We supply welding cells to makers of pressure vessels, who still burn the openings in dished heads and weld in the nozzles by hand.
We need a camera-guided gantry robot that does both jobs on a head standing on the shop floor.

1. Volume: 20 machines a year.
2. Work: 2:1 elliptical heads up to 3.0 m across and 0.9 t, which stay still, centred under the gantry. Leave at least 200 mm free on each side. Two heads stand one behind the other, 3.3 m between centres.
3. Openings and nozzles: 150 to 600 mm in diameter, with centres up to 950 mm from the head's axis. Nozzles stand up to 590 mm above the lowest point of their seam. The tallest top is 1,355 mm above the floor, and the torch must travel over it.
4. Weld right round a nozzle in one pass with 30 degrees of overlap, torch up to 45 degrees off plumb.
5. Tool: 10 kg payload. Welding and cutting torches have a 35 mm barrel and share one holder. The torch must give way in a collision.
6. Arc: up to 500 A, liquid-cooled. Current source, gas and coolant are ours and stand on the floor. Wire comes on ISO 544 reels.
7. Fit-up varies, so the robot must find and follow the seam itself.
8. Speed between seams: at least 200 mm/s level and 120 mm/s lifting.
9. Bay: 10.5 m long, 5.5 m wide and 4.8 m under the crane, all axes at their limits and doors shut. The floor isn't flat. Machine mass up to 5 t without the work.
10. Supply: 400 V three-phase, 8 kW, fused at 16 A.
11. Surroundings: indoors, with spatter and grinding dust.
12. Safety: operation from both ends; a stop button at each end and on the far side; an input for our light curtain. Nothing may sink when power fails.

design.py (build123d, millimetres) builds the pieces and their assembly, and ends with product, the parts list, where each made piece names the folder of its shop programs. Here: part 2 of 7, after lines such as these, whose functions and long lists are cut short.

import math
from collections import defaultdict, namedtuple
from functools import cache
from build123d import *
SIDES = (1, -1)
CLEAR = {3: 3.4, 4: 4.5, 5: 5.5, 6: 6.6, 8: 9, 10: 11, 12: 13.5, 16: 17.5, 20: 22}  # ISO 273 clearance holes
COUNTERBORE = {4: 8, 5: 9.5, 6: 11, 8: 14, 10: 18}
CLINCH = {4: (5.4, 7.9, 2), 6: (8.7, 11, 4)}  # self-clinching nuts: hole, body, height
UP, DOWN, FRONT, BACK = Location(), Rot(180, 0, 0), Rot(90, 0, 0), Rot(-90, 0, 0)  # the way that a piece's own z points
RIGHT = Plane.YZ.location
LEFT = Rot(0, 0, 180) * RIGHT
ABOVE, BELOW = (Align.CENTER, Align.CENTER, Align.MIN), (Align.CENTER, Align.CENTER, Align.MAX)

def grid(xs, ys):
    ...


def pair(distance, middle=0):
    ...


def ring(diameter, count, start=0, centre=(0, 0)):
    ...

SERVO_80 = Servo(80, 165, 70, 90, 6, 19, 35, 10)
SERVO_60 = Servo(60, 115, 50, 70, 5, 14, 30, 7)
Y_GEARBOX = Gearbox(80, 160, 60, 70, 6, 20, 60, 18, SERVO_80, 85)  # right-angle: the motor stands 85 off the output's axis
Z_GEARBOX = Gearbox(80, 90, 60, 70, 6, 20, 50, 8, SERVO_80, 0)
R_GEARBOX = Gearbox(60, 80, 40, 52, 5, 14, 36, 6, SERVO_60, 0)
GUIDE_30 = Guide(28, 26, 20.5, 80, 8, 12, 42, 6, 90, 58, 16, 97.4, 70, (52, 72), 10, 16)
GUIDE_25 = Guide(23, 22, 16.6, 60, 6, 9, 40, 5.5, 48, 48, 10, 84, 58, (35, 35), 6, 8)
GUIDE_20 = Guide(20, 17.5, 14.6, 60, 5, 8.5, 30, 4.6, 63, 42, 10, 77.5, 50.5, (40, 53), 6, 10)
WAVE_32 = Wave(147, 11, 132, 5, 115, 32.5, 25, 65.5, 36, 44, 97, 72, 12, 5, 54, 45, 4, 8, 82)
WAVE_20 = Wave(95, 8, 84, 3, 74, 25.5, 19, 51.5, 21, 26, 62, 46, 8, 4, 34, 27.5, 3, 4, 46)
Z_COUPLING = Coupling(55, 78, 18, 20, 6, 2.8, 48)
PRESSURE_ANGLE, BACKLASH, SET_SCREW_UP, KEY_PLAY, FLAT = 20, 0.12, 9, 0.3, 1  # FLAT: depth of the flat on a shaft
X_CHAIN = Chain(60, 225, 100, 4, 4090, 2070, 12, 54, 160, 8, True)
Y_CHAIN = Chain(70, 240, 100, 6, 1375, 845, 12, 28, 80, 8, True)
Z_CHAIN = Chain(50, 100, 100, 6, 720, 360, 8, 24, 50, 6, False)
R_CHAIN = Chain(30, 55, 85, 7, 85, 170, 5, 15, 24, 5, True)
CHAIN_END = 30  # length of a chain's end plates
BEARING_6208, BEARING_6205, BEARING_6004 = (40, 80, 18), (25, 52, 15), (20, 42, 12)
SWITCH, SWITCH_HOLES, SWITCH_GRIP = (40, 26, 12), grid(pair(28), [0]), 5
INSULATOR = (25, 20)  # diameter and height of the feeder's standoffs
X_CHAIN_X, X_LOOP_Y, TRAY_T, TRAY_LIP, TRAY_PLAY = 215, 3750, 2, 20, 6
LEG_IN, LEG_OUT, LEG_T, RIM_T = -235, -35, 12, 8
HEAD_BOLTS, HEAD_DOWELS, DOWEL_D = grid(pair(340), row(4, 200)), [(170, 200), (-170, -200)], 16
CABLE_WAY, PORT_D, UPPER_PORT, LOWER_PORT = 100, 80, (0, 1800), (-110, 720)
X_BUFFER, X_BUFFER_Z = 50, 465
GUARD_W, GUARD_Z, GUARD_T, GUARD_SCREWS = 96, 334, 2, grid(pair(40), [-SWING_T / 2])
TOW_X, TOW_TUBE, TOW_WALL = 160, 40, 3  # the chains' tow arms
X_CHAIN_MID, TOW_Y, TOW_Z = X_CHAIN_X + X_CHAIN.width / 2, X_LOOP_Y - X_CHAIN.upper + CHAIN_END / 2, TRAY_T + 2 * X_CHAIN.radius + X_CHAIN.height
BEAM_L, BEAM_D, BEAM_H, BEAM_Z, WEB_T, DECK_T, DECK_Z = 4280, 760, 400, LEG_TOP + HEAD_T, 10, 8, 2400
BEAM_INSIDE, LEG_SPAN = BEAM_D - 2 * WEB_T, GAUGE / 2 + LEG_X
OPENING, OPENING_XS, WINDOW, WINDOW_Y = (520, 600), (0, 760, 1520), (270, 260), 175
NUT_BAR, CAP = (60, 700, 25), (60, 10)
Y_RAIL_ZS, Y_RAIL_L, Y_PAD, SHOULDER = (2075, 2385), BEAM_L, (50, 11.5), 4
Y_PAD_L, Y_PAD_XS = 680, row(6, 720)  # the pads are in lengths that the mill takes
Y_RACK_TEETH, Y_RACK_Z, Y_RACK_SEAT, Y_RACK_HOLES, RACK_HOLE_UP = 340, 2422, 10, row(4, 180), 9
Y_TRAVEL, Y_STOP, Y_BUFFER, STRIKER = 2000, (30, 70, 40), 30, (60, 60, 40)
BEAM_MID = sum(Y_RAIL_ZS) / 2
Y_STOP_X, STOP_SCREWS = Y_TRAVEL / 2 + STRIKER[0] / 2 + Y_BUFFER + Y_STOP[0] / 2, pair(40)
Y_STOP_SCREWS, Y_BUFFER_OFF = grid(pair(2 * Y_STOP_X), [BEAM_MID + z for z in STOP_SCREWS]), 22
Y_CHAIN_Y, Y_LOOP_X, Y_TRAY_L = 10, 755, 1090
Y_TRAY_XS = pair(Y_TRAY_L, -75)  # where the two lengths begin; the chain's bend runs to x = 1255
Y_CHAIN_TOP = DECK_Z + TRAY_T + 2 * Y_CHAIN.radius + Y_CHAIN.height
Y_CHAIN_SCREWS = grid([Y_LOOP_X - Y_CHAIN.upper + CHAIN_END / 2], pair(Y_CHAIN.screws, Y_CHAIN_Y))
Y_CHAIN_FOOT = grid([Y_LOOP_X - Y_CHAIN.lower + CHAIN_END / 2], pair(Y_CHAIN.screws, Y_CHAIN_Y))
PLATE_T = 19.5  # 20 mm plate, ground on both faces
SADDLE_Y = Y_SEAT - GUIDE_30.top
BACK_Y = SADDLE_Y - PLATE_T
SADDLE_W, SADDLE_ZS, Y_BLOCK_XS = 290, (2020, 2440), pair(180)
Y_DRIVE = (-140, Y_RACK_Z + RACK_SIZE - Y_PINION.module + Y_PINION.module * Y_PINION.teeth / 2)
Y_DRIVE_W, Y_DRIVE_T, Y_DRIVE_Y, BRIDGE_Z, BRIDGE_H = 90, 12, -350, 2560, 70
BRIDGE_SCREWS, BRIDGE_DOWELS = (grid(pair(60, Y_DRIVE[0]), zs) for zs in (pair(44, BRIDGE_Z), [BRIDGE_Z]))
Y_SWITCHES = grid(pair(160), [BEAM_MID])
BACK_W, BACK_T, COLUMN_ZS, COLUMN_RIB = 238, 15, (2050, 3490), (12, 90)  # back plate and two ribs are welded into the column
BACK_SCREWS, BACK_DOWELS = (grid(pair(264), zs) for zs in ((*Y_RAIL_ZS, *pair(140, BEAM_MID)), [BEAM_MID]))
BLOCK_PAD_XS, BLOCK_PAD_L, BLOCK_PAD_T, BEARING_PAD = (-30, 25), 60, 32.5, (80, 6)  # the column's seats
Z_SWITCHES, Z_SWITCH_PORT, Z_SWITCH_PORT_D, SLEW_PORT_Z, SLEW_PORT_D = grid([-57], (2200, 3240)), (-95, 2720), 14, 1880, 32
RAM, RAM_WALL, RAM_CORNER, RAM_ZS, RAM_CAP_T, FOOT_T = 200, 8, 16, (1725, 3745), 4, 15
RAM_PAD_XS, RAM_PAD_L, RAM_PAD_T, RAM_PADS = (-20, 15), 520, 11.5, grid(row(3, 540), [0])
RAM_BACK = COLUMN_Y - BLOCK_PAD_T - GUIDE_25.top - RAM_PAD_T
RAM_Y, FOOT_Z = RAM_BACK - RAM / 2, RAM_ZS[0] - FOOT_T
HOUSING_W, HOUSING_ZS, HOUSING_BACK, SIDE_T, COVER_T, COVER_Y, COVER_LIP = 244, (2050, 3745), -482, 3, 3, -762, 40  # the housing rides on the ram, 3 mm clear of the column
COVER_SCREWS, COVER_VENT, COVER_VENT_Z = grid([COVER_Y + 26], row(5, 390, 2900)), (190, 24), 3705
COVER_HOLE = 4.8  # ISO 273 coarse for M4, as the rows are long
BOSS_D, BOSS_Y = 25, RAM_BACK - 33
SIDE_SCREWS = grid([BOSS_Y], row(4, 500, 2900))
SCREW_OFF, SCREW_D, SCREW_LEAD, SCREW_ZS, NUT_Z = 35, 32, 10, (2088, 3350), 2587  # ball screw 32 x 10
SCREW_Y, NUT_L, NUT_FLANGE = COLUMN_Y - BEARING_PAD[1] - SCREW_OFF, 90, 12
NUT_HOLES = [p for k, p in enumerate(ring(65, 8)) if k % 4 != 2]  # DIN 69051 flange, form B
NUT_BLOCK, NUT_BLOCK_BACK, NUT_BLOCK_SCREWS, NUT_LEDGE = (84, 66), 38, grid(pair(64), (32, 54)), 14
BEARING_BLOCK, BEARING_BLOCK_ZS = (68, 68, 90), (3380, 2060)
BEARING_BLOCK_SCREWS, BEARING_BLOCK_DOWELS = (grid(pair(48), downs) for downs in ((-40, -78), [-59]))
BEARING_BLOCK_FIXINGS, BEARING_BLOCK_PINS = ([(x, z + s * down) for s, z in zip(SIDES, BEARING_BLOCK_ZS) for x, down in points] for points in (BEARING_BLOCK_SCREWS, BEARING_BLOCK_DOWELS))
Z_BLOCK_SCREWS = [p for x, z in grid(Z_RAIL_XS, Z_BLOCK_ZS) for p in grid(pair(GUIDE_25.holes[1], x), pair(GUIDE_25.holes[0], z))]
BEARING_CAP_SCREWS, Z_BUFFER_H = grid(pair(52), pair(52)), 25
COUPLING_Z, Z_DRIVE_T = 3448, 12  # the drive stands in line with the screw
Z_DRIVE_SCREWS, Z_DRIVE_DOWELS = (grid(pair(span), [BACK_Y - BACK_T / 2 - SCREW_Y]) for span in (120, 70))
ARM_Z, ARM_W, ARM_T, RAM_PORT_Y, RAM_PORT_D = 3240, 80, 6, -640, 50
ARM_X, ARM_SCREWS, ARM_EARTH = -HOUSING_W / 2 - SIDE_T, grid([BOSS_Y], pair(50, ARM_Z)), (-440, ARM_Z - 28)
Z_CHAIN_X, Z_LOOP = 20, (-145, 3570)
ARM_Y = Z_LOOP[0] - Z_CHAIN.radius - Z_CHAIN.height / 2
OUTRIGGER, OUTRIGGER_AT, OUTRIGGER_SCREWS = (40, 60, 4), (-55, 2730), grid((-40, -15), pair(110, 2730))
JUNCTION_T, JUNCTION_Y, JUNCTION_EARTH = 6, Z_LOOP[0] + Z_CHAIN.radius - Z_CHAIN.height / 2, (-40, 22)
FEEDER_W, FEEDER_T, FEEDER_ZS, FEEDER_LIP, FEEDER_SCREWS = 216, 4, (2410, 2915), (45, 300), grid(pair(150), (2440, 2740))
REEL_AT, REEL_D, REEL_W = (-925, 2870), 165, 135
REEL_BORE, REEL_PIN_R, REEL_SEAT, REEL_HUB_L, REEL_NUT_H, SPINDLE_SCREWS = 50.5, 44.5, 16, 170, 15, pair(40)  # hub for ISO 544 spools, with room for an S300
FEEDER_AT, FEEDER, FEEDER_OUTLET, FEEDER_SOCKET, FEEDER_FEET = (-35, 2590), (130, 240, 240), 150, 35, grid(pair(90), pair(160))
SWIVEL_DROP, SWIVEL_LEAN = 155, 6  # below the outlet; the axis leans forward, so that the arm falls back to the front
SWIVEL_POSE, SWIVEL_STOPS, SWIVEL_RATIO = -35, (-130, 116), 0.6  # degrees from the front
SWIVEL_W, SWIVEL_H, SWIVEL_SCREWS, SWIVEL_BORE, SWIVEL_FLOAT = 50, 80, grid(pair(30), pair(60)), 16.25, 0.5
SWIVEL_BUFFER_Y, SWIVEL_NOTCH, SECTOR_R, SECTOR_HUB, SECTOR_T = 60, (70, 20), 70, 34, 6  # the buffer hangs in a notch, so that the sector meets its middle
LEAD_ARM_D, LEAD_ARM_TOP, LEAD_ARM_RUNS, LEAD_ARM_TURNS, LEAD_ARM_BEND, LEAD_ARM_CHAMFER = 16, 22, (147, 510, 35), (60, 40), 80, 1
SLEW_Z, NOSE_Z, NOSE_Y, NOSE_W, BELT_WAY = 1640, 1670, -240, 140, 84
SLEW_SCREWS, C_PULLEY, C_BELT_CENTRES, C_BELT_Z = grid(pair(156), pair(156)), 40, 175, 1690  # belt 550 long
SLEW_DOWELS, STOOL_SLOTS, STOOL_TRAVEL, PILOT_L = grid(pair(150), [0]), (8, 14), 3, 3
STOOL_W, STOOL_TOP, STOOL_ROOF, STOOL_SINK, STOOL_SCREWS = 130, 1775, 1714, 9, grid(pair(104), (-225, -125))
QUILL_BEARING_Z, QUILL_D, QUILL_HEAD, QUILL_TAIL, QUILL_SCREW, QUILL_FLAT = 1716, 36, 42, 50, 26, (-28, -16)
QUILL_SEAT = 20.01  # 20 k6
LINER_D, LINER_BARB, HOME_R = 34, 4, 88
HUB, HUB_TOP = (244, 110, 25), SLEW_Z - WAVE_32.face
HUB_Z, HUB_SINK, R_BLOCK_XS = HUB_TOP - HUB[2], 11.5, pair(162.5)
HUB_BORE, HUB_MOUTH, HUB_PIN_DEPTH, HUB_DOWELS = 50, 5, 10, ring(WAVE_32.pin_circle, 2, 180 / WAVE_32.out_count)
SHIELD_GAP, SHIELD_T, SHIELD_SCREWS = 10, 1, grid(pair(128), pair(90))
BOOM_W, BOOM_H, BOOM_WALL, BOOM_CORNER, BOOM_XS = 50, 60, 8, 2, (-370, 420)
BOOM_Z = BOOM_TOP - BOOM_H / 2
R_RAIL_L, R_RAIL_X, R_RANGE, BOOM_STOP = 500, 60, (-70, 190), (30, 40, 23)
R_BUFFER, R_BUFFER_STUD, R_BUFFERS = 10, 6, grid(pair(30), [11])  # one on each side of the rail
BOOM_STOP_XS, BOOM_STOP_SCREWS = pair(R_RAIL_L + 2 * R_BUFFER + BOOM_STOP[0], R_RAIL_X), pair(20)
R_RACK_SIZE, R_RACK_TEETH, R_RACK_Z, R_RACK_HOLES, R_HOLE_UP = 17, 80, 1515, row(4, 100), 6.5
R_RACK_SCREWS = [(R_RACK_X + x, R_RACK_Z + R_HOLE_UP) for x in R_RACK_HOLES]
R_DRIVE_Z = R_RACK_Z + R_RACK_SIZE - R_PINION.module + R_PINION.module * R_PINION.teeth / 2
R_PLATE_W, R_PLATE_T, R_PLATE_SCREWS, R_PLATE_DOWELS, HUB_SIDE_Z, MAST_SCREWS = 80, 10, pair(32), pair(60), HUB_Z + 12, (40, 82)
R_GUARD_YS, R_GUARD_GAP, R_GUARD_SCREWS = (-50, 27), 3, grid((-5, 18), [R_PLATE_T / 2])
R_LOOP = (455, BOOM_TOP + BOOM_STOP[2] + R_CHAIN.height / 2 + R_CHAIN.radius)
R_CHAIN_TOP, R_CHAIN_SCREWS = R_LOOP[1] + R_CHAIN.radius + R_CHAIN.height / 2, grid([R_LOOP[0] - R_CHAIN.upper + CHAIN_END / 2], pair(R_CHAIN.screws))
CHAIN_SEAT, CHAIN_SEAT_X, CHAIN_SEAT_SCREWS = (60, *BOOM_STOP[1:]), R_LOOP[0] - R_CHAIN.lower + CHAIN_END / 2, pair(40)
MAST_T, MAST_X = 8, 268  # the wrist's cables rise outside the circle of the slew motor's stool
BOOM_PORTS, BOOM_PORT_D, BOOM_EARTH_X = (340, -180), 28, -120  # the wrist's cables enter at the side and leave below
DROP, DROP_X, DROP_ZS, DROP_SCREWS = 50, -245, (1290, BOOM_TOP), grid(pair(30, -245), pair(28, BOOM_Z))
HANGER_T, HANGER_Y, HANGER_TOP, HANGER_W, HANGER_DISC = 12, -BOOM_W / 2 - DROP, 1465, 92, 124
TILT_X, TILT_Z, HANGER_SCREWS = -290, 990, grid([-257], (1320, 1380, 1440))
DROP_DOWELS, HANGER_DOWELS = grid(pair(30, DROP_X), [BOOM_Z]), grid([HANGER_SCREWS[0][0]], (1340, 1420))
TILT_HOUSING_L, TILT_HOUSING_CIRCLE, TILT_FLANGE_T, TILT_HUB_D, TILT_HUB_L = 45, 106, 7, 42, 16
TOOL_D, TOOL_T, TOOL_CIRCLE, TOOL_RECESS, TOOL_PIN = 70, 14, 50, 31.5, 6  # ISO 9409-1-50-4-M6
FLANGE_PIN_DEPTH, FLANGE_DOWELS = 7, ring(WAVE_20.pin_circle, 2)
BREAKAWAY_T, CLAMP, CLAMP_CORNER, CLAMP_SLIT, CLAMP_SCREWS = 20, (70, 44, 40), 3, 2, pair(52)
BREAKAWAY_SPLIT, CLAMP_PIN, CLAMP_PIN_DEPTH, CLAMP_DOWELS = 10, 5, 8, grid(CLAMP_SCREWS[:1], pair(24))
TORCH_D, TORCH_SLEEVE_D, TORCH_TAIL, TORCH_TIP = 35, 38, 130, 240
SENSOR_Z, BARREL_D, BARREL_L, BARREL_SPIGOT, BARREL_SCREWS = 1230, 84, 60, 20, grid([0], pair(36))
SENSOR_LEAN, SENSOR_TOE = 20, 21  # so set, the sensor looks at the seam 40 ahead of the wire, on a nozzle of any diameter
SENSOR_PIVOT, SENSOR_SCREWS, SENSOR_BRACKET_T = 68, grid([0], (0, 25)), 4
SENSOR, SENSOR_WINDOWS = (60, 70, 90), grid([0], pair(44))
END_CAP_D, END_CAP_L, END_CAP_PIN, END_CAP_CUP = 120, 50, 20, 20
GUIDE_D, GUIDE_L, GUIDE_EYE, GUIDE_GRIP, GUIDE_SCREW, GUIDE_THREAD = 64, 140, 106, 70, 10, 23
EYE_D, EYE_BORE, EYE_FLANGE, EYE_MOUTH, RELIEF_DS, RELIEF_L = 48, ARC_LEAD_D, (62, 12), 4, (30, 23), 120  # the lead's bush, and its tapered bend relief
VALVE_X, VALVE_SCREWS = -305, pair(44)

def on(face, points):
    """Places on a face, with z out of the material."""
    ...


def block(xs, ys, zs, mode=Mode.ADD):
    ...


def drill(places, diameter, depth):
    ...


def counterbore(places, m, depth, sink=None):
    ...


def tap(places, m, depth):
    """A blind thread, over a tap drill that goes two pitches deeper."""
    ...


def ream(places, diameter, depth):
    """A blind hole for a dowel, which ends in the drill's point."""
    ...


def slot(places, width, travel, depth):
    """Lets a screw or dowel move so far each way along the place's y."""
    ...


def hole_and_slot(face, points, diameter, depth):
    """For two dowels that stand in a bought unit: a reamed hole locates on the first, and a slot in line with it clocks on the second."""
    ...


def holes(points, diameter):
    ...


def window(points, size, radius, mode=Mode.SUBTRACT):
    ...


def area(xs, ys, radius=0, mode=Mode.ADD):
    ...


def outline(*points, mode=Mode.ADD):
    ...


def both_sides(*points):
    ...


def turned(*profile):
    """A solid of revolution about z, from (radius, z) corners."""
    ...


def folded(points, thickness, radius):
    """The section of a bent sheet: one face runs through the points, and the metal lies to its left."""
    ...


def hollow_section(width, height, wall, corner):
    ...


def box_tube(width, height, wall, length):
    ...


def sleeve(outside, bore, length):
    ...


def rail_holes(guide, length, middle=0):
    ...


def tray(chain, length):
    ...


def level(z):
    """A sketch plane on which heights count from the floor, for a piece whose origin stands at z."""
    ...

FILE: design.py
def make_tow_plate():
    with BuildPart() as plate:
        with BuildSketch():
            area((TOW_X - X_CHAIN_MID - 8, X_CHAIN.width / 2), pair(2 * CHAIN_END + 16), 5)
            holes(grid(pair(X_CHAIN.screws), [0]), CLEAR[X_CHAIN.screw])
        extrude(amount=JUNCTION_T)
    return plate.part


# ======== Beam ========
def make_beam_rear_web():
    with BuildPart() as web:
        block(pair(BEAM_L), (0, BEAM_H), (0, WEB_T))
    return web.part


def make_beam_front_web():
    with BuildPart() as web:
        with BuildSketch(level(BEAM_Z)):
            area(pair(BEAM_L), (BEAM_Z, BEAM_Z + BEAM_H))
            holes(Y_STOP_SCREWS, 8)
        extrude(amount=WEB_T)
    return web.part


def make_beam_deck():
    """Half of the top plate: the laser's table is shorter than the beam"""
    with BuildPart() as deck:
        with BuildSketch():
            area((0, BEAM_L / 2), pair(BEAM_INSIDE))
            window(grid(OPENING_XS, [0]), OPENING, 70)
        extrude(amount=DECK_T)
    return deck.part


def make_beam_floor():
    with BuildPart() as floor:
        with BuildSketch():
            area((0, BEAM_L / 2), pair(BEAM_INSIDE))
            holes([(LEG_SPAN + x, y) for x, y in HEAD_BOLTS], CLEAR[20])
            holes([(LEG_SPAN + x, y) for x, y in HEAD_DOWELS], DOWEL_D)
            holes([(LEG_SPAN, 0)], CABLE_WAY + 20)
        extrude(amount=WEB_T)
    return floor.part


def make_beam_diaphragm():
    with BuildPart() as diaphragm:
        with BuildSketch():
            Rectangle(BEAM_INSIDE, DECK_Z - DECK_T - BEAM_Z - WEB_T)
            window(grid(pair(2 * WINDOW_Y), [0]), WINDOW, 25)
        extrude(amount=DECK_T / 2, both=True)
    return diaphragm.part


def make_nut_bar():
    with BuildPart() as bar:
        with BuildSketch():
            Rectangle(*NUT_BAR[:2])
            holes([(0, y) for x, y in HEAD_BOLTS if x > 0], 20)
        extrude(amount=NUT_BAR[2])
    return bar.part


def make_beam_cap():
    with BuildPart() as cap:
        Box(BEAM_L, *CAP, align=ABOVE)
    return cap.part


def make_guide_pad():
    """The rail's seat, and the shoulder that it stands on, are milled from 20 mm bar on the welded beam."""
    with BuildPart() as pad:
        with BuildSketch():
            Rectangle(Y_PAD_L, Y_PAD[0])
            holes(grid(rail_holes(GUIDE_30, Y_PAD_L), [0]), GUIDE_30.screw)
        extrude(amount=Y_PAD[1])
        block(pair(Y_PAD_L), (-Y_PAD[0] / 2, -GUIDE_30.width / 2), (0, Y_PAD[1] + SHOULDER))
    return pad.part


def make_upper_guide_pad():
    """Has the rack's seat and shoulder too, cut in the same set-up as the rail's."""
    ledge, top = Y_RACK_Z - Y_RAIL_ZS[1], BEAM_Z + BEAM_H - Y_RAIL_ZS[1]
    with BuildPart() as pad:
        add(make_guide_pad())
        block(pair(Y_PAD_L), (Y_PAD[0] / 2, ledge), (0, Y_PAD[1] + SHOULDER))
        block(pair(Y_PAD_L), (ledge, top), (0, Y_RACK_SEAT))
        drill(on(Pos(0, ledge + RACK_HOLE_UP, Y_RACK_SEAT), grid(Y_RACK_HOLES, [0])), 6, Y_RACK_SEAT)
    return pad.part


def make_y_stop():
    with BuildPart() as stop:
        Box(*Y_STOP, align=ABOVE)
        counterbore(on(Pos(0, 0, Y_STOP[2]), grid([0], STOP_SCREWS)), 8, Y_STOP[2], 10)
        tap([Pos(-Y_STOP[0] / 2, 0, Y_BUFFER_OFF) * LEFT], 8, 14)
    return stop.part


def make_beam_tray():
    with BuildPart() as channel:
        add(tray(Y_CHAIN, Y_TRAY_L))
        drill(on(FRONT, [(y - Y_CHAIN_Y, x - Y_TRAY_XS[0]) for x, y in Y_CHAIN_FOOT]), CLEAR[Y_CHAIN.screw], TRAY_T)  # over weld nuts, for the chain's foot
    return channel.part


# ======== Carriage ========
def block_holes(guide, centres, upright=False):
    along, across = guide.holes[::-1] if upright else guide.holes
    return [p for x, y in centres for p in grid(pair(along, x), pair(across, y))]


def switch_holes(centres):
    return [(x, z + along) for x, z in centres for along, _ in SWITCH_HOLES]


def make_saddle():
    ear = pair(Y_DRIVE_W, Y_DRIVE[0])
    top = BRIDGE_Z + BRIDGE_H / 2
    with BuildPart() as saddle:
        with BuildSketch(level(BEAM_MID)) as plan:
            outline((-SADDLE_W / 2, SADDLE_ZS[0]), (SADDLE_W / 2, SADDLE_ZS[0]), (SADDLE_W / 2, SADDLE_ZS[1]), (ear[1], SADDLE_ZS[1]), (ear[1], top), (ear[0], top), (ear[0], SADDLE_ZS[1] + 40), (-SADDLE_W / 2, SADDLE_ZS[1]))
            fillet(plan.vertices(), 10)
            holes(BACK_SCREWS, 10)
            holes(BACK_DOWELS + BRIDGE_DOWELS, 12)
            holes(BEARING_BLOCK_FIXINGS[4:], 21)  # room for the heads of the lower bearing block's screws
        extrude(amount=PLATE_T)
        counterbore(on(Pos(0, -BEAM_MID, PLATE_T), block_holes(GUIDE_30, grid(Y_BLOCK_XS, Y_RAIL_ZS)) + BRIDGE_SCREWS), 10, PLATE_T)
        drill(on(Pos(0, 0, PLATE_T), grid([0], STOP_SCREWS)), 8, PLATE_T)
        tap([Pos(x, z - BEAM_MID) * DOWN for x, z in switch_holes(Y_SWITCHES)], 4, 10)
    return saddle.part


def make_striker():
    with BuildPart() as striker:
        Box(*STRIKER, align=ABOVE)
        counterbore(on(Pos(0, 0, STRIKER[2]), grid([0], STOP_SCREWS)), 8, STRIKER[2], 10)
    return striker.part


def make_y_drive_bridge():
    with BuildPart() as bridge:
        with BuildSketch():
            Rectangle(Y_DRIVE_W, BRIDGE_H)
            holes([(x - Y_DRIVE[0], z - BRIDGE_Z) for x, z in BRIDGE_SCREWS], CLEAR[10])
            holes([(x - Y_DRIVE[0], z - BRIDGE_Z) for x, z in BRIDGE_DOWELS], 12)
        extrude(amount=Y_DRIVE_Y - Y_DRIVE_T - SADDLE_Y)
    return bridge.part


def make_y_drive_plate():
    with BuildPart() as plate:
        with BuildSketch():
            area(pair(Y_DRIVE_W), (-Y_DRIVE_W / 2, BRIDGE_Z + BRIDGE_H / 2 - Y_DRIVE[1]), 8)
            holes([(0, 0)], Y_GEARBOX.spigot)
            holes(ring(Y_GEARBOX.circle, 4, 45), CLEAR[Y_GEARBOX.screw])
            holes([(x - Y_DRIVE[0], z - Y_DRIVE[1]) for x, z in BRIDGE_SCREWS], 10)
            holes([(x - Y_DRIVE[0], z - Y_DRIVE[1]) for x, z in BRIDGE_DOWELS], 12)
        extrude(amount=Y_DRIVE_T)
    return plate.part


def make_back_plate():
    """Web of the column. Its foot is screwed and dowelled to the saddle outside the ribs; the guide and bearing blocks are screwed from behind."""
    low, top = COLUMN_ZS
    with BuildPart() as plate:
        with BuildSketch(level(low)):
            outline(*both_sides((SADDLE_W / 2, low), (SADDLE_W / 2, SADDLE_ZS[1] - 30), (BACK_W / 2, SADDLE_ZS[1]), (BACK_W / 2, top)))
            holes(BACK_SCREWS, CLEAR[10])
            holes(BACK_DOWELS, 12)
            holes(Z_BLOCK_SCREWS, CLEAR[6])
            holes(BEARING_BLOCK_FIXINGS, CLEAR[8])
            holes(BEARING_BLOCK_PINS, 10)
            holes([Z_SWITCH_PORT], Z_SWITCH_PORT_D)
            holes(grid([0], pair(Z_COUPLING.screws, COUPLING_Z)), 14)  # ways to the coupling's set screws
            holes(OUTRIGGER_SCREWS, 8)
        extrude(amount=BACK_T)
        tap(on(Pos(0, -low, BACK_T), switch_holes(Z_SWITCHES)), 4, 10)
        tap([Pos(x, top - low, BACK_T / 2) * BACK for x, _ in Z_DRIVE_SCREWS], 8, 16)
        ream([Pos(x, top - low, BACK_T / 2) * BACK for x, _ in Z_DRIVE_DOWELS], 6, 14)
    return plate.part


def make_column_rib():
    with BuildPart() as rib:
        block(pair(COLUMN_RIB[0]), (0, COLUMN_ZS[1] - COLUMN_ZS[0]), (0, COLUMN_RIB[1]))
    return rib.part


def make_block_pad():
    with BuildPart() as pad:
        with BuildSketch():
            area(BLOCK_PAD_XS, pair(BLOCK_PAD_L))
            holes(block_holes(GUIDE_25, [(0, 0)]), CLEAR[6])
        extrude(amount=BLOCK_PAD_T)
    return pad.part


def make_master_block_pad():
    """The left rail's blocks lie against a shoulder; the right rail's follow them."""
    with BuildPart() as pad:
        add(make_block_pad())
        block((BLOCK_PAD_XS[0], -GUIDE_25.body / 2), pair(BLOCK_PAD_L), (0, BLOCK_PAD_T + SHOULDER))
    return pad.part


def make_bearing_pad():
    with BuildPart() as pad:
        with BuildSketch():
            area(pair(BEARING_PAD[0]), (-BEARING_BLOCK[2], 0))
            holes(BEARING_BLOCK_SCREWS, CLEAR[8])
            holes(BEARING_BLOCK_DOWELS, 10)
        extrude(amount=BEARING_PAD[1])
    return pad.part


def make_bearing_block():
    """Seat of the ball screw's bearings: a pair above, a floating one below. Two dowels take the thrust."""
    width, depth, length = BEARING_BLOCK
    with BuildPart() as housing:
        block(pair(width), (SCREW_OFF - depth, SCREW_OFF), (-length, 0))
        CounterBoreHole(19, BEARING_6205[1] / 2, 2 * BEARING_6205[2])
        chamfer(housing.edges().filter_by(GeomType.CIRCLE).sort_by(Axis.Z)[-1], 0.5)
        tap(on(UP, BEARING_CAP_SCREWS), 5, 12)
        tap([Pos(x, SCREW_OFF, z) * BACK for x, z in BEARING_BLOCK_SCREWS], 8, 17)
        ream([Pos(x, SCREW_OFF, z) * BACK for x, z in BEARING_BLOCK_DOWELS], 10, 17)
    return housing.part


def make_bearing_cap():
    with BuildPart() as cap:
        with BuildSketch():
            RectangleRounded(66, 66, 5)
            holes([(0, 0)], 44)
            holes(BEARING_CAP_SCREWS, CLEAR[5])
        extrude(amount=JUNCTION_T)
    return cap.part


def make_z_drive_plate():
    """Caps the column. Origin on the screw's axis; the ram's rails pass beside its tongue."""
    back, front = BACK_Y - SCREW_Y, -Z_GEARBOX.body / 2
    with BuildPart() as plate:
        with BuildSketch() as plan:
            outline(*both_sides((75, back), (75, 10), (44, 10), (44, front)))
            fillet(plan.vertices(), 6)
            holes([(0, 0)], Z_GEARBOX.spigot)
            holes(ring(Z_GEARBOX.circle, 4, 45), CLEAR[Z_GEARBOX.screw])
            holes(Z_DRIVE_SCREWS, CLEAR[8])
            holes(Z_DRIVE_DOWELS, 6)
        extrude(amount=Z_DRIVE_T)
    return plate.part


def make_housing_side():
    with BuildPart() as side:
        with BuildSketch(Plane(origin=(-HOUSING_BACK, -HOUSING_ZS[0], 0))):
            area((COVER_Y + 2 * COVER_T + 1, HOUSING_BACK), HOUSING_ZS, 2)
            holes(SIDE_SCREWS, CLEAR[8])
            holes(COVER_SCREWS, 4)
        extrude(amount=SIDE_T)
    return side.part


def make_housing_left_side():
    face = Pos(-HOUSING_BACK, -HOUSING_ZS[0], SIDE_T)
    with BuildPart() as side:
        add(make_housing_side())
        drill(on(face, ARM_SCREWS), CLEAR[8], SIDE_T)
        drill(on(face, [(RAM_PORT_Y, ARM_Z)]), RAM_PORT_D, SIDE_T)
    return side.part


def make_housing_cover():
    half = HOUSING_W / 2 + SIDE_T + COVER_T
    with BuildPart() as cover:
        extrude(folded([(-half, COVER_LIP), (-half, 0), (half, 0), (half, COVER_LIP)], COVER_T, COVER_T), amount=HOUSING_ZS[1] - HOUSING_ZS[0])
        drill(on(Pos(half, -COVER_Y, -HOUSING_ZS[0]) * RIGHT, COVER_SCREWS), COVER_HOLE, 2 * half)
        with BuildSketch(Plane.XZ):
            window([(0, COVER_VENT_Z - HOUSING_ZS[0])], COVER_VENT, 6, Mode.ADD)
        extrude(amount=-COVER_T, mode=Mode.SUBTRACT)
        drill(on(Pos(0, 0, -HOUSING_ZS[0]) * FRONT, FEEDER_SCREWS), CLINCH[6][0], COVER_T)
        drill(on(Pos(FEEDER_AT[0], 0, FEEDER_AT[1] - HOUSING_ZS[0]) * FRONT, FEEDER_FEET), 14, COVER_T)  # room for the feeder's screw heads
        drill(over([Pos(0, -COVER_Y, -HOUSING_ZS[0]) * SWIVEL * swivel_foot()], SWIVEL_SCREWS, COVER_T), CLEAR[6], COVER_T)
    return cover.part


def make_feeder_bracket():
    """The right cheek carries the reel's spindle; the left ends low, so that a reel slides off to that side."""
    half, height, (lip, lip_top) = FEEDER_W / 2, FEEDER_ZS[1] - FEEDER_ZS[0], FEEDER_LIP
    reach = REEL_AT[0] - COVER_Y - 35
    with BuildPart() as bracket:
        extrude(folded([(half, reach), (half, 0), (-half, 0), (-half, -lip)], FEEDER_T, FEEDER_T), amount=height)
        with BuildSketch(Plane.YZ):
            outline((reach, 0), (-lip, 0), (reach, height - 90))
            outline((reach, height), (reach, height - 25), (reach + 25, height))
        extrude(amount=half, mode=Mode.SUBTRACT)
        block((-half, 3 * FEEDER_T - half), (-lip, 0), (lip_top, height), Mode.SUBTRACT)
        drill([Pos(half, REEL_AT[0] - COVER_Y, REEL_AT[1] - FEEDER_ZS[0] + z) * RIGHT for z in SPINDLE_SCREWS], CLEAR[8], FEEDER_T)
        drill(on(Pos(0, -FEEDER_T, -FEEDER_ZS[0]) * FRONT, FEEDER_SCREWS), CLEAR[6], FEEDER_T)
        drill(on(Pos(FEEDER_AT[0], -FEEDER_T, FEEDER_AT[1] - FEEDER_ZS[0]) * FRONT, FEEDER_FEET), CLEAR[6], FEEDER_T)
    return bracket.part


def make_outrigger_foot():
    with BuildPart() as foot:
        with BuildSketch(level(OUTRIGGER_AT[1])):
            area((-79, 0), pair(140, OUTRIGGER_AT[1]), 5)
            holes(OUTRIGGER_SCREWS, CLEAR[8])
            holes([OUTRIGGER_AT], 14)  # vents the tube
        extrude(amount=RIM_T)
    return foot.part


def make_outrigger():
    return box_tube(*OUTRIGGER, JUNCTION_Y - JUNCTION_T - BACK_Y - RIM_T)


def make_chain_junction():
    """Drives the beam's chain, and anchors the ram's."""
    left, top = Y_LOOP_X - Y_CHAIN.upper, Z_LOOP[1] - Z_CHAIN.lower + CHAIN_END - Y_CHAIN_TOP
    with BuildPart() as angle:
        path = [(-JUNCTION_T, top), (-JUNCTION_T, 0), (Y_CHAIN_Y + Y_CHAIN.screws / 2 + 20 - JUNCTION_Y, 0)]
        extrude(Plane.YZ.offset(left) * folded(path, JUNCTION_T, 1.5 * JUNCTION_T), amount=Z_CHAIN_X + Z_CHAIN.width / 2 - left)
        drill(on(Pos(0, -JUNCTION_Y, JUNCTION_T), Y_CHAIN_SCREWS), CLEAR[Y_CHAIN.screw], JUNCTION_T)
        drill(on(Pos(0, -JUNCTION_Y, JUNCTION_T), [JUNCTION_EARTH]), 6, JUNCTION_T)
        drill(on(Pos(0, -JUNCTION_T, top - CHAIN_END / 2) * FRONT, grid(pair(Z_CHAIN.screws, Z_CHAIN_X), [0])), CLEAR[Z_CHAIN.screw], JUNCTION_T)
    return angle.part


# ======== Ram ========
def make_ram_tube():
    with BuildPart() as tube:
        with BuildSketch():
            hollow_section(RAM, RAM, RAM_WALL, RAM_CORNER)
        extrude(amount=RAM_ZS[1] - RAM_ZS[0])
        drill([Pos(-RAM / 2, RAM_PORT_Y - RAM_Y, ARM_Z - RAM_ZS[0]) * LEFT], RAM_PORT_D, RAM_WALL)
        drill([Pos(-RAM / 2, 0, SLEW_PORT_Z - RAM_ZS[0]) * LEFT], SLEW_PORT_D, RAM_WALL)
    return tube.part


def make_ram_pad():
    """Seat and shoulder of a rail, milled on the welded ram."""
    with BuildPart() as pad:
        with BuildSketch():
            area(pair(RAM_PAD_L), RAM_PAD_XS)
            holes(grid(rail_holes(GUIDE_25, RAM_PAD_L), [0]), GUIDE_25.screw)
        extrude(amount=RAM_PAD_T)
        block(pair(RAM_PAD_L), (RAM_PAD_XS[0], -GUIDE_25.width / 2), (0, RAM_PAD_T + SHOULDER))
    return pad.part


def make_nut_pad():
    """The ram rests on the nut block by this ledge."""
    width, length = NUT_BLOCK
    with BuildPart() as pad:
        with BuildSketch():
            area(pair(width), (-length, 0))
            holes([(x, -z) for x, z in NUT_BLOCK_SCREWS], 8)
        extrude(amount=RAM_PAD_T)
        block(pair(width), (-length - NUT_LEDGE, -length), (0, RAM_PAD_T + SHOULDER))
    return pad.part


def make_housing_boss():
    return sleeve(BOSS_D, 8, (HOUSING_W - RAM) / 2)


def make_ram_cap():
    with BuildPart() as cap:
        with BuildSketch():
            RectangleRounded(RAM, RAM, RAM_CORNER)
        extrude(amount=RAM_CAP_T)
    return cap.part


def make_ram_foot():
    with BuildPart() as foot:
        with BuildSketch():
            RectangleRounded(RAM, RAM, RAM_CORNER)
            holes(SLEW_SCREWS, 8)
            holes(SLEW_DOWELS, 10)
            holes([(0, 0)], LINER_D)
        extrude(amount=FOOT_T)
    return foot.part

def make_nut_block():
    width, length = NUT_BLOCK
    with BuildPart() as housing:
        block(pair(width), (RAM_BACK + RAM_PAD_T - SCREW_Y, NUT_BLOCK_BACK), (0, length))
        Hole(25)
        chamfer(housing.edges().filter_by(GeomType.CIRCLE).sort_by(Axis.Z)[0], 0.5)
        tap(on(DOWN, NUT_HOLES), 8, 16)
        counterbore([Pos(x, NUT_BLOCK_BACK, z) * BACK for x, z in NUT_BLOCK_SCREWS], 8, 2 * NUT_BLOCK_BACK)
    return housing.part


def make_chain_arm():
    """Reaches from the ram's left side round the column to the chain's end."""
    fixings = grid(pair(Z_CHAIN.screws, Z_CHAIN_X - ARM_X), [Z_LOOP[1] - Z_CHAIN.upper + CHAIN_END / 2 - ARM_Z])
    side = Pos(0, -ARM_Y, -ARM_Z) * RIGHT
    with BuildPart() as arm:
        path = [(Z_CHAIN_X + Z_CHAIN.width / 2 - ARM_X, 0), (-ARM_T, 0), (-ARM_T, BOSS_Y - 18 - ARM_Y)]
        extrude(folded(path, ARM_T, 1.5 * ARM_T), amount=ARM_W / 2, both=True)
        drill(on(side, ARM_SCREWS), CLEAR[8], ARM_T)
        drill(on(side, [ARM_EARTH]), 6, ARM_T)
        drill(on(Pos(0, -ARM_T, 0) * FRONT, fixings), CLEAR[Z_CHAIN.screw], ARM_T)
    return arm.part


# ======== Lead arm ========
def swivel_foot():
    """The middle of the block's slanted end, which lies on the housing's cover."""
    lean = math.radians(SWIVEL_LEAN)
    reach = (FEEDER_OUTLET + INSULATOR[1] + FEEDER_T - (SWIVEL_DROP + SWIVEL_H / 2) * math.sin(lean)) / math.cos(lean)
    return Pos(0, reach, -SWIVEL_H / 2) * Rot(-SWIVEL_LEAN, 0, 0) * BACK


def make_swivel_block():
    """The arm's plain bearing, which runs dry and insulates it from the ram."""
    foot = swivel_foot()
    with BuildPart() as bar:
        block(pair(SWIVEL_W), (-SWIVEL_W / 2, foot.position.Y + SWIVEL_H), (-SWIVEL_H, 0))
        split(bisect_by=Plane(foot), keep=Keep.BOTTOM)
        block(pair(SWIVEL_W), pair(SWIVEL_NOTCH[0], SWIVEL_BUFFER_Y), (-SWIVEL_H, SWIVEL_NOTCH[1] - SWIVEL_H), Mode.SUBTRACT)
        drill([UP], SWIVEL_BORE, SWIVEL_H)
        tap(on(foot, SWIVEL_SCREWS), 6, 18)
        tap([Pos(0, SWIVEL_BUFFER_Y, SWIVEL_NOTCH[1] - SWIVEL_H) * DOWN], 10, 15)
    return bar.part


def down_arm(distance):
    """A place on the arm's sloping run, with z up the slope and x on top."""
    centre = Pos(LEAD_ARM_BEND, 0, LEAD_ARM_TOP - LEAD_ARM_RUNS[0])
    return centre * Rot(0, -LEAD_ARM_TURNS[0], 0) * Pos(-LEAD_ARM_BEND, 0, -distance)


def make_lead_arm():
    """Bright rod: a journal, a sloping run that the lead lies on, and an end that is turned down away from the lead."""
    (journal, run, end), (out, down) = LEAD_ARM_RUNS, LEAD_ARM_TURNS
    with BuildPart() as arm:
        with BuildLine(Plane.XZ) as path:
            leg = Line((0, LEAD_ARM_TOP), (0, LEAD_ARM_TOP - journal))
            for turn, length in ((out, run), (-down, end)):
                bend = JernArc(leg @ 1, leg % 1, LEAD_ARM_BEND, turn)
                leg = Line(bend @ 1, bend @ 1 + (bend % 1) * length)
        with BuildSketch(Plane.XY.offset(LEAD_ARM_TOP)):
            Circle(LEAD_ARM_D / 2)
        sweep(path=path.wire())
        chamfer(arm.faces().filter_by(GeomType.PLANE).edges(), LEAD_ARM_CHAMFER)
    return arm.part


def make_stop_sector():
    """Welded on the arm; at each end of the swing, one of its edges meets the buffer under the block."""
    short = math.degrees(math.asin(X_BUFFER / 2 / SWIVEL_BUFFER_Y))
    first, last = short - 180 - SWIVEL_STOPS[0], 180 - short - SWIVEL_STOPS[1]
    with BuildPart() as sector:
        with BuildSketch() as plan:
            with BuildLine():
                rim = CenterArc((0, 0), SECTOR_R, first, last - first)
                Polyline(rim @ 1, (0, 0), rim @ 0)
            make_face()
            Circle(SECTOR_HUB / 2)
            fillet(plan.edges().filter_by(GeomType.LINE).vertices(), 4)
            holes([(0, 0)], LEAD_ARM_D + 0.2)
        extrude(amount=SECTOR_T)
    return sector.part


# ======== Slew unit ========
def make_slew_housing():
    height, nose = FOOT_Z - SLEW_Z, NOSE_Z - SLEW_Z
    with BuildPart() as housing:
        with BuildSketch() as plan:
            outline(*both_sides((RAM / 2, RAM / 2), (RAM / 2, -RAM / 2), (NOSE_W / 2, -RAM / 2 - 30), (NOSE_W / 2, NOSE_Y)))
            fillet(plan.vertices(), RAM_CORNER)
            holes([(0, 0)], WAVE_32.body)
        extrude(amount=height)
        chamfer(housing.faces().sort_by(Axis.Z)[0].inner_wires()[0].edges(), 0.5)
        drill([Pos(0, 0, height)], WAVE_32.body + 1, height - nose)
        block(pair(RAM), (NOSE_Y, -RAM / 2), (nose, height), Mode.SUBTRACT)
        block(pair(BELT_WAY), (-RAM / 2, 0), (nose, height), Mode.SUBTRACT)
        counterbore(on(DOWN, SLEW_SCREWS), 8, height, 13)
        ream(on(Pos(0, 0, height), SLEW_DOWELS), 10, 14)
        for width, depth in zip(STOOL_SLOTS, (nose, STOOL_SINK)):  # the stool slides in to take the belt, and out to tension it
            slot([Pos(x, y) * DOWN for x, y in STOOL_SCREWS], width, STOOL_TRAVEL, depth)
        tap(on(DOWN, ring(WAVE_32.circle, 12)), WAVE_32.screw, 12)
        tap([Pos(x, HOME_R) * DOWN for x, _ in SWITCH_HOLES], 4, 10)
    return housing.part


def make_motor_stool():
    """Origin on the motor's flange."""
    foot, roof = NOSE_Z - STOOL_TOP, STOOL_ROOF - STOOL_TOP
    with BuildPart() as stool:
        with BuildSketch():
            area(pair(STOOL_W), (NOSE_Y + C_BELT_CENTRES, C_BELT_CENTRES - RAM / 2 - STOOL_TRAVEL - 1), 12)
        extrude(amount=foot)
        with BuildSketch(Plane.XY.offset(foot)):
            area(pair(BELT_WAY), (0, C_BELT_CENTRES))
            Circle(BELT_WAY / 2)
        extrude(amount=roof - foot, mode=Mode.SUBTRACT)
        CounterBoreHole(BEARING_6004[1] / 2, SERVO_80.spigot / 2, STOOL_TOP - QUILL_BEARING_Z - BEARING_6004[2] - 3)
        chamfer(stool.faces().sort_by(Axis.Z)[-1].inner_wires()[0].edges(), 0.5)
        tap(on(UP, ring(SERVO_80.circle, 4, 45)), SERVO_80.screw, 13)
        tap([Pos(x, y + C_BELT_CENTRES, foot) * DOWN for x, y in STOOL_SCREWS], 6, 15)
    return stool.part


def make_quill():
    """Lengthens the slew motor's shaft; its bearing takes the belt's pull. Origin at the bearing's shoulder."""
    with BuildPart() as quill:
        Cylinder(BEARING_6004[0] / 2 - 0.01, QUILL_TAIL, align=BELOW)
        Cylinder(QUILL_SEAT / 2, BEARING_6004[2], align=BELOW)
        Cylinder(13, 5, align=ABOVE)
        with Locations((0, 0, 5)):
            Cylinder(QUILL_D / 2, QUILL_HEAD - 5, align=ABOVE)
        drill([Pos(0, 0, QUILL_HEAD)], SERVO_80.shaft, 32)
        chamfer(quill.faces().sort_by(Axis.Z)[0].edges() + quill.faces().sort_by(Axis.Z)[-1].edges(), 0.5)
        block((BEARING_6004[0] / 2 - FLAT, QUILL_D), pair(QUILL_D), QUILL_FLAT, Mode.SUBTRACT)  # flat for the pulley's set screw
        drill([Pos(QUILL_D / 2, 0, QUILL_SCREW) * RIGHT], 5, QUILL_D / 2)
    return quill.part


def make_cable_liner():
    """Pushed up through the ram's foot, until its barb snaps over it."""
    bore, wall, barb, end = LINER_D / 2 - 2, LINER_D / 2 - 0.05, LINER_D / 2 + 0.4, HUB_TOP - RAM_ZS[0]
    return turned((bore + 0.5, LINER_BARB), (wall - 0.25, LINER_BARB), (barb, 1), (barb, 0), (wall, 0), (wall, end + 0.5), (wall - 0.5, end), (bore + 0.5, end), (bore, end + 0.5), (bore, LINER_BARB - 0.5))


# ======== Wrist ========
def make_hub():
    length, width, thick = HUB
    with BuildPart() as hub:
        with BuildSketch():
            RectangleRounded(length, width, 12)
        extrude(amount=thick)
        Hole(HUB_BORE / 2)
        fillet(hub.faces().sort_by(Axis.Z)[0].inner_wires()[0].edges(), HUB_MOUTH)  # the cables turn round this edge
        hole_and_slot(Pos(0, 0, thick), HUB_DOWELS, WAVE_32.pin, HUB_PIN_DEPTH)
        ream([Pos(x, -width / 2, HUB_SIDE_Z - HUB_Z) * FRONT for x in R_PLATE_DOWELS], 8, 12)
        tap(on(DOWN, SHIELD_SCREWS), 4, 11)
        counterbore(on(DOWN, ring(WAVE_32.out_circle, WAVE_32.out_count)), WAVE_32.out_screw, thick, HUB_SINK)
        counterbore(on(Pos(0, 0, thick), block_holes(GUIDE_20, grid(R_BLOCK_XS, [0]))), GUIDE_20.thread, thick, 8)
        tap([Pos(x, -width / 2, HUB_SIDE_Z - HUB_Z) * FRONT for x in R_PLATE_SCREWS], 6, 12)
        tap([Pos(x, width / 2, HUB_SIDE_Z - HUB_Z) * BACK for x in MAST_SCREWS], 6, 14)
        drill([Pos(HOME_R, 0, thick)], 12, thick)
    return hub.part


def make_cable_shield():
    """The wrist's cables lie on it and are tied to it, clear of the rail that slides beneath."""
    with BuildPart() as shield:
        with BuildSketch() as plan:
            Rectangle(140, HUB[1] - 2)
            with Locations(*grid(R_BLOCK_XS, [0])):
                Rectangle(GUIDE_20.length + 5, GUIDE_20.flange_w + 5, mode=Mode.SUBTRACT)
            fillet(plan.vertices(), 4)
            window(grid(pair(54), [42]), (3, 8), 1)  # for the cable tie
            holes(SHIELD_SCREWS, CLEAR[4])
        extrude(amount=SHIELD_T)
    return shield.part


def r_guard_fixings(out):
    return [Pos(s * (R_PLATE_W / 2 + out), y, z) * way for s, way in zip(SIDES, (RIGHT, LEFT)) for y, z in R_GUARD_SCREWS]


def make_r_drive_plate():
    with BuildPart() as plate:
        with BuildSketch():
            area(pair(R_PLATE_W), (-R_PLATE_W / 2, HUB_TOP - R_DRIVE_Z), 8)
            holes([(0, 0)], R_GEARBOX.spigot)
            holes(ring(R_GEARBOX.circle, 4, 45), CLEAR[R_GEARBOX.screw])
            holes(grid(R_PLATE_SCREWS, [HUB_SIDE_Z - R_DRIVE_Z]), CLEAR[6])
            holes(grid(R_PLATE_DOWELS, [HUB_SIDE_Z - R_DRIVE_Z]), 8)
        extrude(amount=R_PLATE_T)
        tap(r_guard_fixings(0), 4, 10)
    return plate.part


def make_r_pinion_guard():
    """Shuts the mesh at both ends and from below; rack and boom pass it 3 mm off. Origin as the drive plate's."""
    half, (low, top), boom = R_PLATE_W / 2 + GUARD_T, R_GUARD_YS, (BOOM_W - HUB[1]) / 2
    with BuildPart() as guard:
        section = folded([(-half, top), (-half, low), (half, low), (half, top)], GUARD_T, GUARD_T)
        extrude(Plane.XY.offset(boom + R_GUARD_GAP) * section, amount=R_PLATE_T - boom)
        block(pair(2 * half), pair(R_RACK_SIZE + 2 * R_GUARD_GAP, R_RACK_Z + R_RACK_SIZE / 2 - R_DRIVE_Z), (boom, boom + R_RACK_SIZE + R_GUARD_GAP), Mode.SUBTRACT)
        drill(r_guard_fixings(GUARD_T), CLEAR[4], GUARD_T)
    return guard.part


def make_chain_mast():
    """Holds the fixed end of the boom's chain outside the circle of the slew motor. Origin on the hub's side."""
    start, top = R_LOOP[0] - R_CHAIN.upper - 3, R_CHAIN_TOP + MAST_T - HUB_SIDE_Z
    with BuildPart() as mast:
        extrude(Plane.YZ.offset(start) * folded([(MAST_T, 40), (MAST_T, top), (-HUB[1] / 2 - R_CHAIN.width / 2, top)], MAST_T, 2 * MAST_T), amount=CHAIN_END + 6)
        with BuildSketch(Plane.XZ):
            end = start + CHAIN_END + 6
            outline((MAST_SCREWS[0] - 14, -24), (start - 4, -24), (end, 22), (end, 40), (start, 40), (start - 22, 18), (MAST_SCREWS[0] - 14, 18))
            holes(grid(MAST_SCREWS, [0]), CLEAR[6])
        extrude(amount=-MAST_T)
        drill(on(Pos(0, -HUB[1] / 2, top), R_CHAIN_SCREWS), CLEAR[R_CHAIN.screw], MAST_T)
    return mast.part


def make_boom():
    top, front = Pos(0, 0, BOOM_H / 2), Pos(0, -BOOM_W / 2, -BOOM_Z) * FRONT
    with BuildPart() as boom:
        with BuildSketch(Plane.YZ.offset(BOOM_XS[0])):
            hollow_section(BOOM_W, BOOM_H, BOOM_WALL, BOOM_CORNER)
        extrude(amount=BOOM_XS[1] - BOOM_XS[0])
        drill(on(top, grid(rail_holes(GUIDE_20, R_RAIL_L, R_RAIL_X), [0])), GUIDE_20.screw, BOOM_WALL)
        drill(on(top, grid(BOOM_STOP_XS, BOOM_STOP_SCREWS) + [(CHAIN_SEAT_X + x, 0) for x in CHAIN_SEAT_SCREWS]), 6, BOOM_WALL)
        drill([Pos(BOOM_EARTH_X, 0, -BOOM_H / 2) * DOWN], 6, BOOM_WALL)
        drill(on(front, R_RACK_SCREWS), 5, BOOM_WALL)
        drill(on(front, [(BOOM_XS[0] + END_CAP_PIN, BOOM_Z)]), CLEAR[8], BOOM_W)
        drill(on(front, DROP_SCREWS), CLEAR[8], BOOM_WALL)
        drill(on(front, DROP_DOWELS), 10, BOOM_WALL)
        drill(on(front * Pos(0, 0, BOOM_WALL - BOOM_W), DROP_SCREWS), COUNTERBORE[8], BOOM_WALL)  # the post's screws go in here
        drill([Pos(BOOM_PORTS[0], -BOOM_W / 2, 0) * FRONT, Pos(BOOM_PORTS[1], 0, -BOOM_H / 2) * DOWN], BOOM_PORT_D, BOOM_WALL)
        drill([Pos(VALVE_X + x, 0, -BOOM_H / 2) * DOWN for x in VALVE_SCREWS], 4, BOOM_WALL)
    return boom.part


def make_boom_stop():
    with BuildPart() as stop:
        with BuildSketch():
            RectangleRounded(*BOOM_STOP[:2], 3)
        extrude(amount=BOOM_STOP[2])
        counterbore(on(Pos(0, 0, BOOM_STOP[2]), grid([0], BOOM_STOP_SCREWS)), 6, BOOM_STOP[2])
        tap(on(Pos(BOOM_STOP[0] / 2, 0, 0) * RIGHT, R_BUFFERS), 4, R_BUFFER_STUD + 2)
    return stop.part


def make_chain_seat():
    """The foot of the boom's chain is screwed down on it."""
    top = Pos(0, 0, CHAIN_SEAT[2])
    with BuildPart() as seat:
        with BuildSketch():
            RectangleRounded(*CHAIN_SEAT[:2], 3)
        extrude(amount=CHAIN_SEAT[2])
        counterbore(on(top, grid(CHAIN_SEAT_SCREWS, [0])), 6, CHAIN_SEAT[2])
        tap(on(top, grid([0], pair(R_CHAIN.screws))), R_CHAIN.screw, 13)
    return seat.part


def make_boom_cap():
    """Origin on the boom's end; the spigot goes into the boom."""
    spigot = BOOM_W - 2 * BOOM_WALL - 0.3
    with BuildPart() as cap:
        Cylinder(END_CAP_D / 2, END_CAP_L, align=ABOVE)
        chamfer(cap.edges().filter_by(GeomType.CIRCLE), 4)
        Cylinder(spigot / 2, END_CAP_PIN + 14, align=BELOW)
        chamfer(cap.edges().filter_by(GeomType.CIRCLE).sort_by(Axis.Z)[0], 1)
        drill([Pos(0, 0, END_CAP_L)], END_CAP_D - 28, END_CAP_CUP)
        tap([Pos(0, 0, END_CAP_L - END_CAP_CUP)], GUIDE_SCREW, GUIDE_THREAD)
        drill([Pos(spigot / 2, 0, -END_CAP_PIN) * RIGHT], CLEAR[8], spigot)
    return cap.part


def make_lead_guide():
    """The welding lead runs through the bush in its eye, clear of the boom."""
    with BuildPart() as guide:
        Cylinder(GUIDE_D / 2, GUIDE_L, align=ABOVE)
        chamfer(guide.edges().filter_by(GeomType.CIRCLE).sort_by(Axis.Z)[-1], 6)
        counterbore([Pos(0, 0, GUIDE_L)], GUIDE_SCREW, GUIDE_L, GUIDE_L - GUIDE_GRIP)
        drill([Pos(0, -GUIDE_D / 2, GUIDE_EYE) * FRONT], EYE_D, GUIDE_D)
    return guide.part


def make_lead_bush():
    """Insulates the lead from the boom, and the eye squeezes it on the lead. Its barb snaps under the guide."""
    wall, barb, end, (flange, rise), (root, tip) = EYE_D / 2 + 0.1, EYE_D / 2 + 0.6, -GUIDE_D - LINER_BARB, EYE_FLANGE, RELIEF_DS
    with BuildPart() as bush:
        add(turned((0, rise), (flange / 2, rise), (flange / 2, 0), (wall, 0), (wall, -GUIDE_D), (barb, -GUIDE_D), (barb, -GUIDE_D - 1), (wall - 0.5, end), (0, end)))
        with Locations((0, 0, rise)):
            Cone(root / 2, tip / 2, RELIEF_L, align=ABOVE)
        Hole(EYE_BORE / 2)
        fillet(bush.faces().sort_by(Axis.Z)[0].inner_wires()[0].edges(), EYE_MOUTH)
    return bush.part


def make_drop_post():
    with BuildPart() as post:
        Box(DROP, DROP, DROP_ZS[1] - DROP_ZS[0], align=ABOVE)
        tap([Pos(x - DROP_X, DROP / 2, z - DROP_ZS[0]) * BACK for x, z in DROP_SCREWS], 8, 23)
        tap([Pos(x - DROP_X, -DROP / 2, z - DROP_ZS[0]) * FRONT for x, z in HANGER_SCREWS], 8, 21)
        ream([Pos(x - DROP_X, DROP / 2, z - DROP_ZS[0]) * BACK for x, z in DROP_DOWELS], 10, 14)
        ream([Pos(x - DROP_X, -DROP / 2, z - DROP_ZS[0]) * FRONT for x, z in HANGER_DOWELS], 10, 14)
    return post.part


def make_hanger():
    """Origin on the tilt axis."""
    with BuildPart() as hanger:
        with BuildSketch() as plan:
            area(pair(HANGER_W), (0, HANGER_TOP - TILT_Z))
            Circle(HANGER_DISC / 2)
            fillet([v for v in plan.vertices() if v.Y > 1], 16)
            holes([(0, 0)], WAVE_20.body)
            holes(ring(WAVE_20.circle, 12), WAVE_20.screw)
            holes(ring(TILT_HOUSING_CIRCLE, 4, 45), 5)
            holes([(x - TILT_X, z - TILT_Z) for x, z in HANGER_SCREWS], CLEAR[8])
            holes([(x - TILT_X, z - TILT_Z) for x, z in HANGER_DOWELS], 10)
            holes([(0, SENSOR_Z - TILT_Z)], BARREL_SPIGOT)
            window([(0, (SENSOR_Z - TILT_Z) / 2 + 10)], (36, 90), 16)  # lightens it
        extrude(amount=HANGER_T)
    return hanger.part


def make_tilt_housing():
    with BuildPart() as housing:
        Cylinder(HANGER_DISC / 2 - 3, TILT_FLANGE_T, align=ABOVE)
        Cylinder(44, TILT_HOUSING_L, align=ABOVE)
        Hole(SERVO_60.spigot / 2)
        drill([DOWN], WAVE_20.body, WAVE_20.depth - HANGER_T + 1.5)
        chamfer(housing.faces().sort_by(Axis.Z)[0].edges() + housing.faces().sort_by(Axis.Z)[-1].edges(), 0.5)
        drill(on(Pos(0, 0, TILT_FLANGE_T), ring(TILT_HOUSING_CIRCLE, 4, 45)), CLEAR[5], TILT_FLANGE_T)
        tap(on(Pos(0, 0, TILT_HOUSING_L), ring(SERVO_60.circle, 4, 45)), SERVO_60.screw, 11)
        drill([Pos(44, 0, input_end(WAVE_20) - HANGER_T + TILT_HUB_L / 2) * RIGHT], 9, 25)  # way for the set screw's key
    return housing.part


def make_tilt_hub():
    """Its recess centres it on the reducer's input."""
    with BuildPart() as hub:
        with Locations((0, 0, -PILOT_L)):
            Cylinder(TILT_HUB_D / 2, TILT_HUB_L + PILOT_L, align=ABOVE)
        Hole(SERVO_60.shaft / 2)
        drill([UP], WAVE_20.in_d, PILOT_L)
        chamfer(hub.faces().sort_by(Axis.Z)[0].edges() + hub.faces().sort_by(Axis.Z)[-1].edges(), 0.5)
        drill(on(Pos(0, 0, TILT_HUB_L), ring(WAVE_20.in_circle, 6, 30)), CLEAR[WAVE_20.in_screw], TILT_HUB_L)
        drill([Pos(TILT_HUB_D / 2, 0, TILT_HUB_L / 2) * RIGHT], 5, TILT_HUB_D / 2)
    return hub.part


def make_tool_flange():
    top = Pos(0, 0, TOOL_T)
    with BuildPart() as flange:
        Cylinder(TOOL_D / 2, TOOL_T, align=ABOVE)
        Hole(TOOL_RECESS / 2)
        chamfer(flange.edges().filter_by(GeomType.CIRCLE), 0.5)
        counterbore(on(top, ring(WAVE_20.out_circle, WAVE_20.out_count, 22.5)), WAVE_20.out_screw, TOOL_T, 6.5)
        drill(on(top, ring(TOOL_CIRCLE, 4, 45)), 6, TOOL_T)
        drill(on(top, [(0, TOOL_CIRCLE / 2)]), TOOL_PIN, TOOL_T)
        hole_and_slot(DOWN, FLANGE_DOWELS, WAVE_20.pin, FLANGE_PIN_DEPTH)
    return flange.part


def make_torch_clamp():
    """A slit collar round the torch's insulating sleeve. One screw and two dowels fix its solid side; the screw across the slit draws it shut."""
    with BuildPart() as collar:
        with BuildSketch():
            RectangleRounded(*CLAMP[:2], CLAMP_CORNER)
            holes([(0, 0)], TORCH_SLEEVE_D)
            area((0, CLAMP[0]), pair(CLAMP_SLIT), mode=Mode.SUBTRACT)
        extrude(amount=CLAMP[2] / 2, both=True)
        drill([Pos(x, CLAMP[1] / 2, 0) * BACK for x in CLAMP_SCREWS], CLEAR[6], CLAMP[1])
        hole_and_slot(Pos(0, -CLAMP[1] / 2, 0) * FRONT, CLAMP_DOWELS, CLAMP_PIN, CLAMP_PIN_DEPTH)
    return collar.part


def make_sensor_barrel():
    """Swivels on its spigot in the hanger to set the sensor's lean; one screw from behind clamps it."""
    with BuildPart() as barrel:
        Cylinder(BARREL_D / 2, BARREL_L, align=ABOVE)
        chamfer(barrel.edges().filter_by(GeomType.CIRCLE), 2)
        Cylinder(BARREL_SPIGOT / 2 - 0.02, HANGER_T - 2, align=BELOW)
        chamfer(barrel.edges().filter_by(GeomType.CIRCLE).sort_by(Axis.Z)[0], 1)
        tap([Pos(0, 0, 2 - HANGER_T) * DOWN], 10, 28)
        tap(on(Pos(0, 0, BARREL_L), BARREL_SCREWS), 6, 14)
    return barrel.part


def sensor_seat():
    """Where the sensor's middle lies on its bracket."""
    return Pos(0, 0, SENSOR_PIVOT) * Rot(SENSOR_TOE, 0, 0)


def sensor_fixings(out):
    return [Pos(-SENSOR[0] / 2 - out, y, z) * LEFT for y, z in SENSOR_SCREWS]


def make_sensor_bracket():
    thick = SENSOR_BRACKET_T
    side, (pivot, clamp) = -SENSOR[0] / 2 - thick, (sensor_seat() * place for place in sensor_fixings(thick))
    with BuildPart() as bracket:
        extrude(Plane.XZ * folded([(side, SENSOR_PIVOT + 40), (side, 0), (20, 0)], thick, thick), amount=28, both=True)
        drill(on(Pos(0, 0, thick), BARREL_SCREWS) + [pivot], CLEAR[6], thick)
        slot([clamp], CLEAR[6], 3, thick)
    return bracket.part
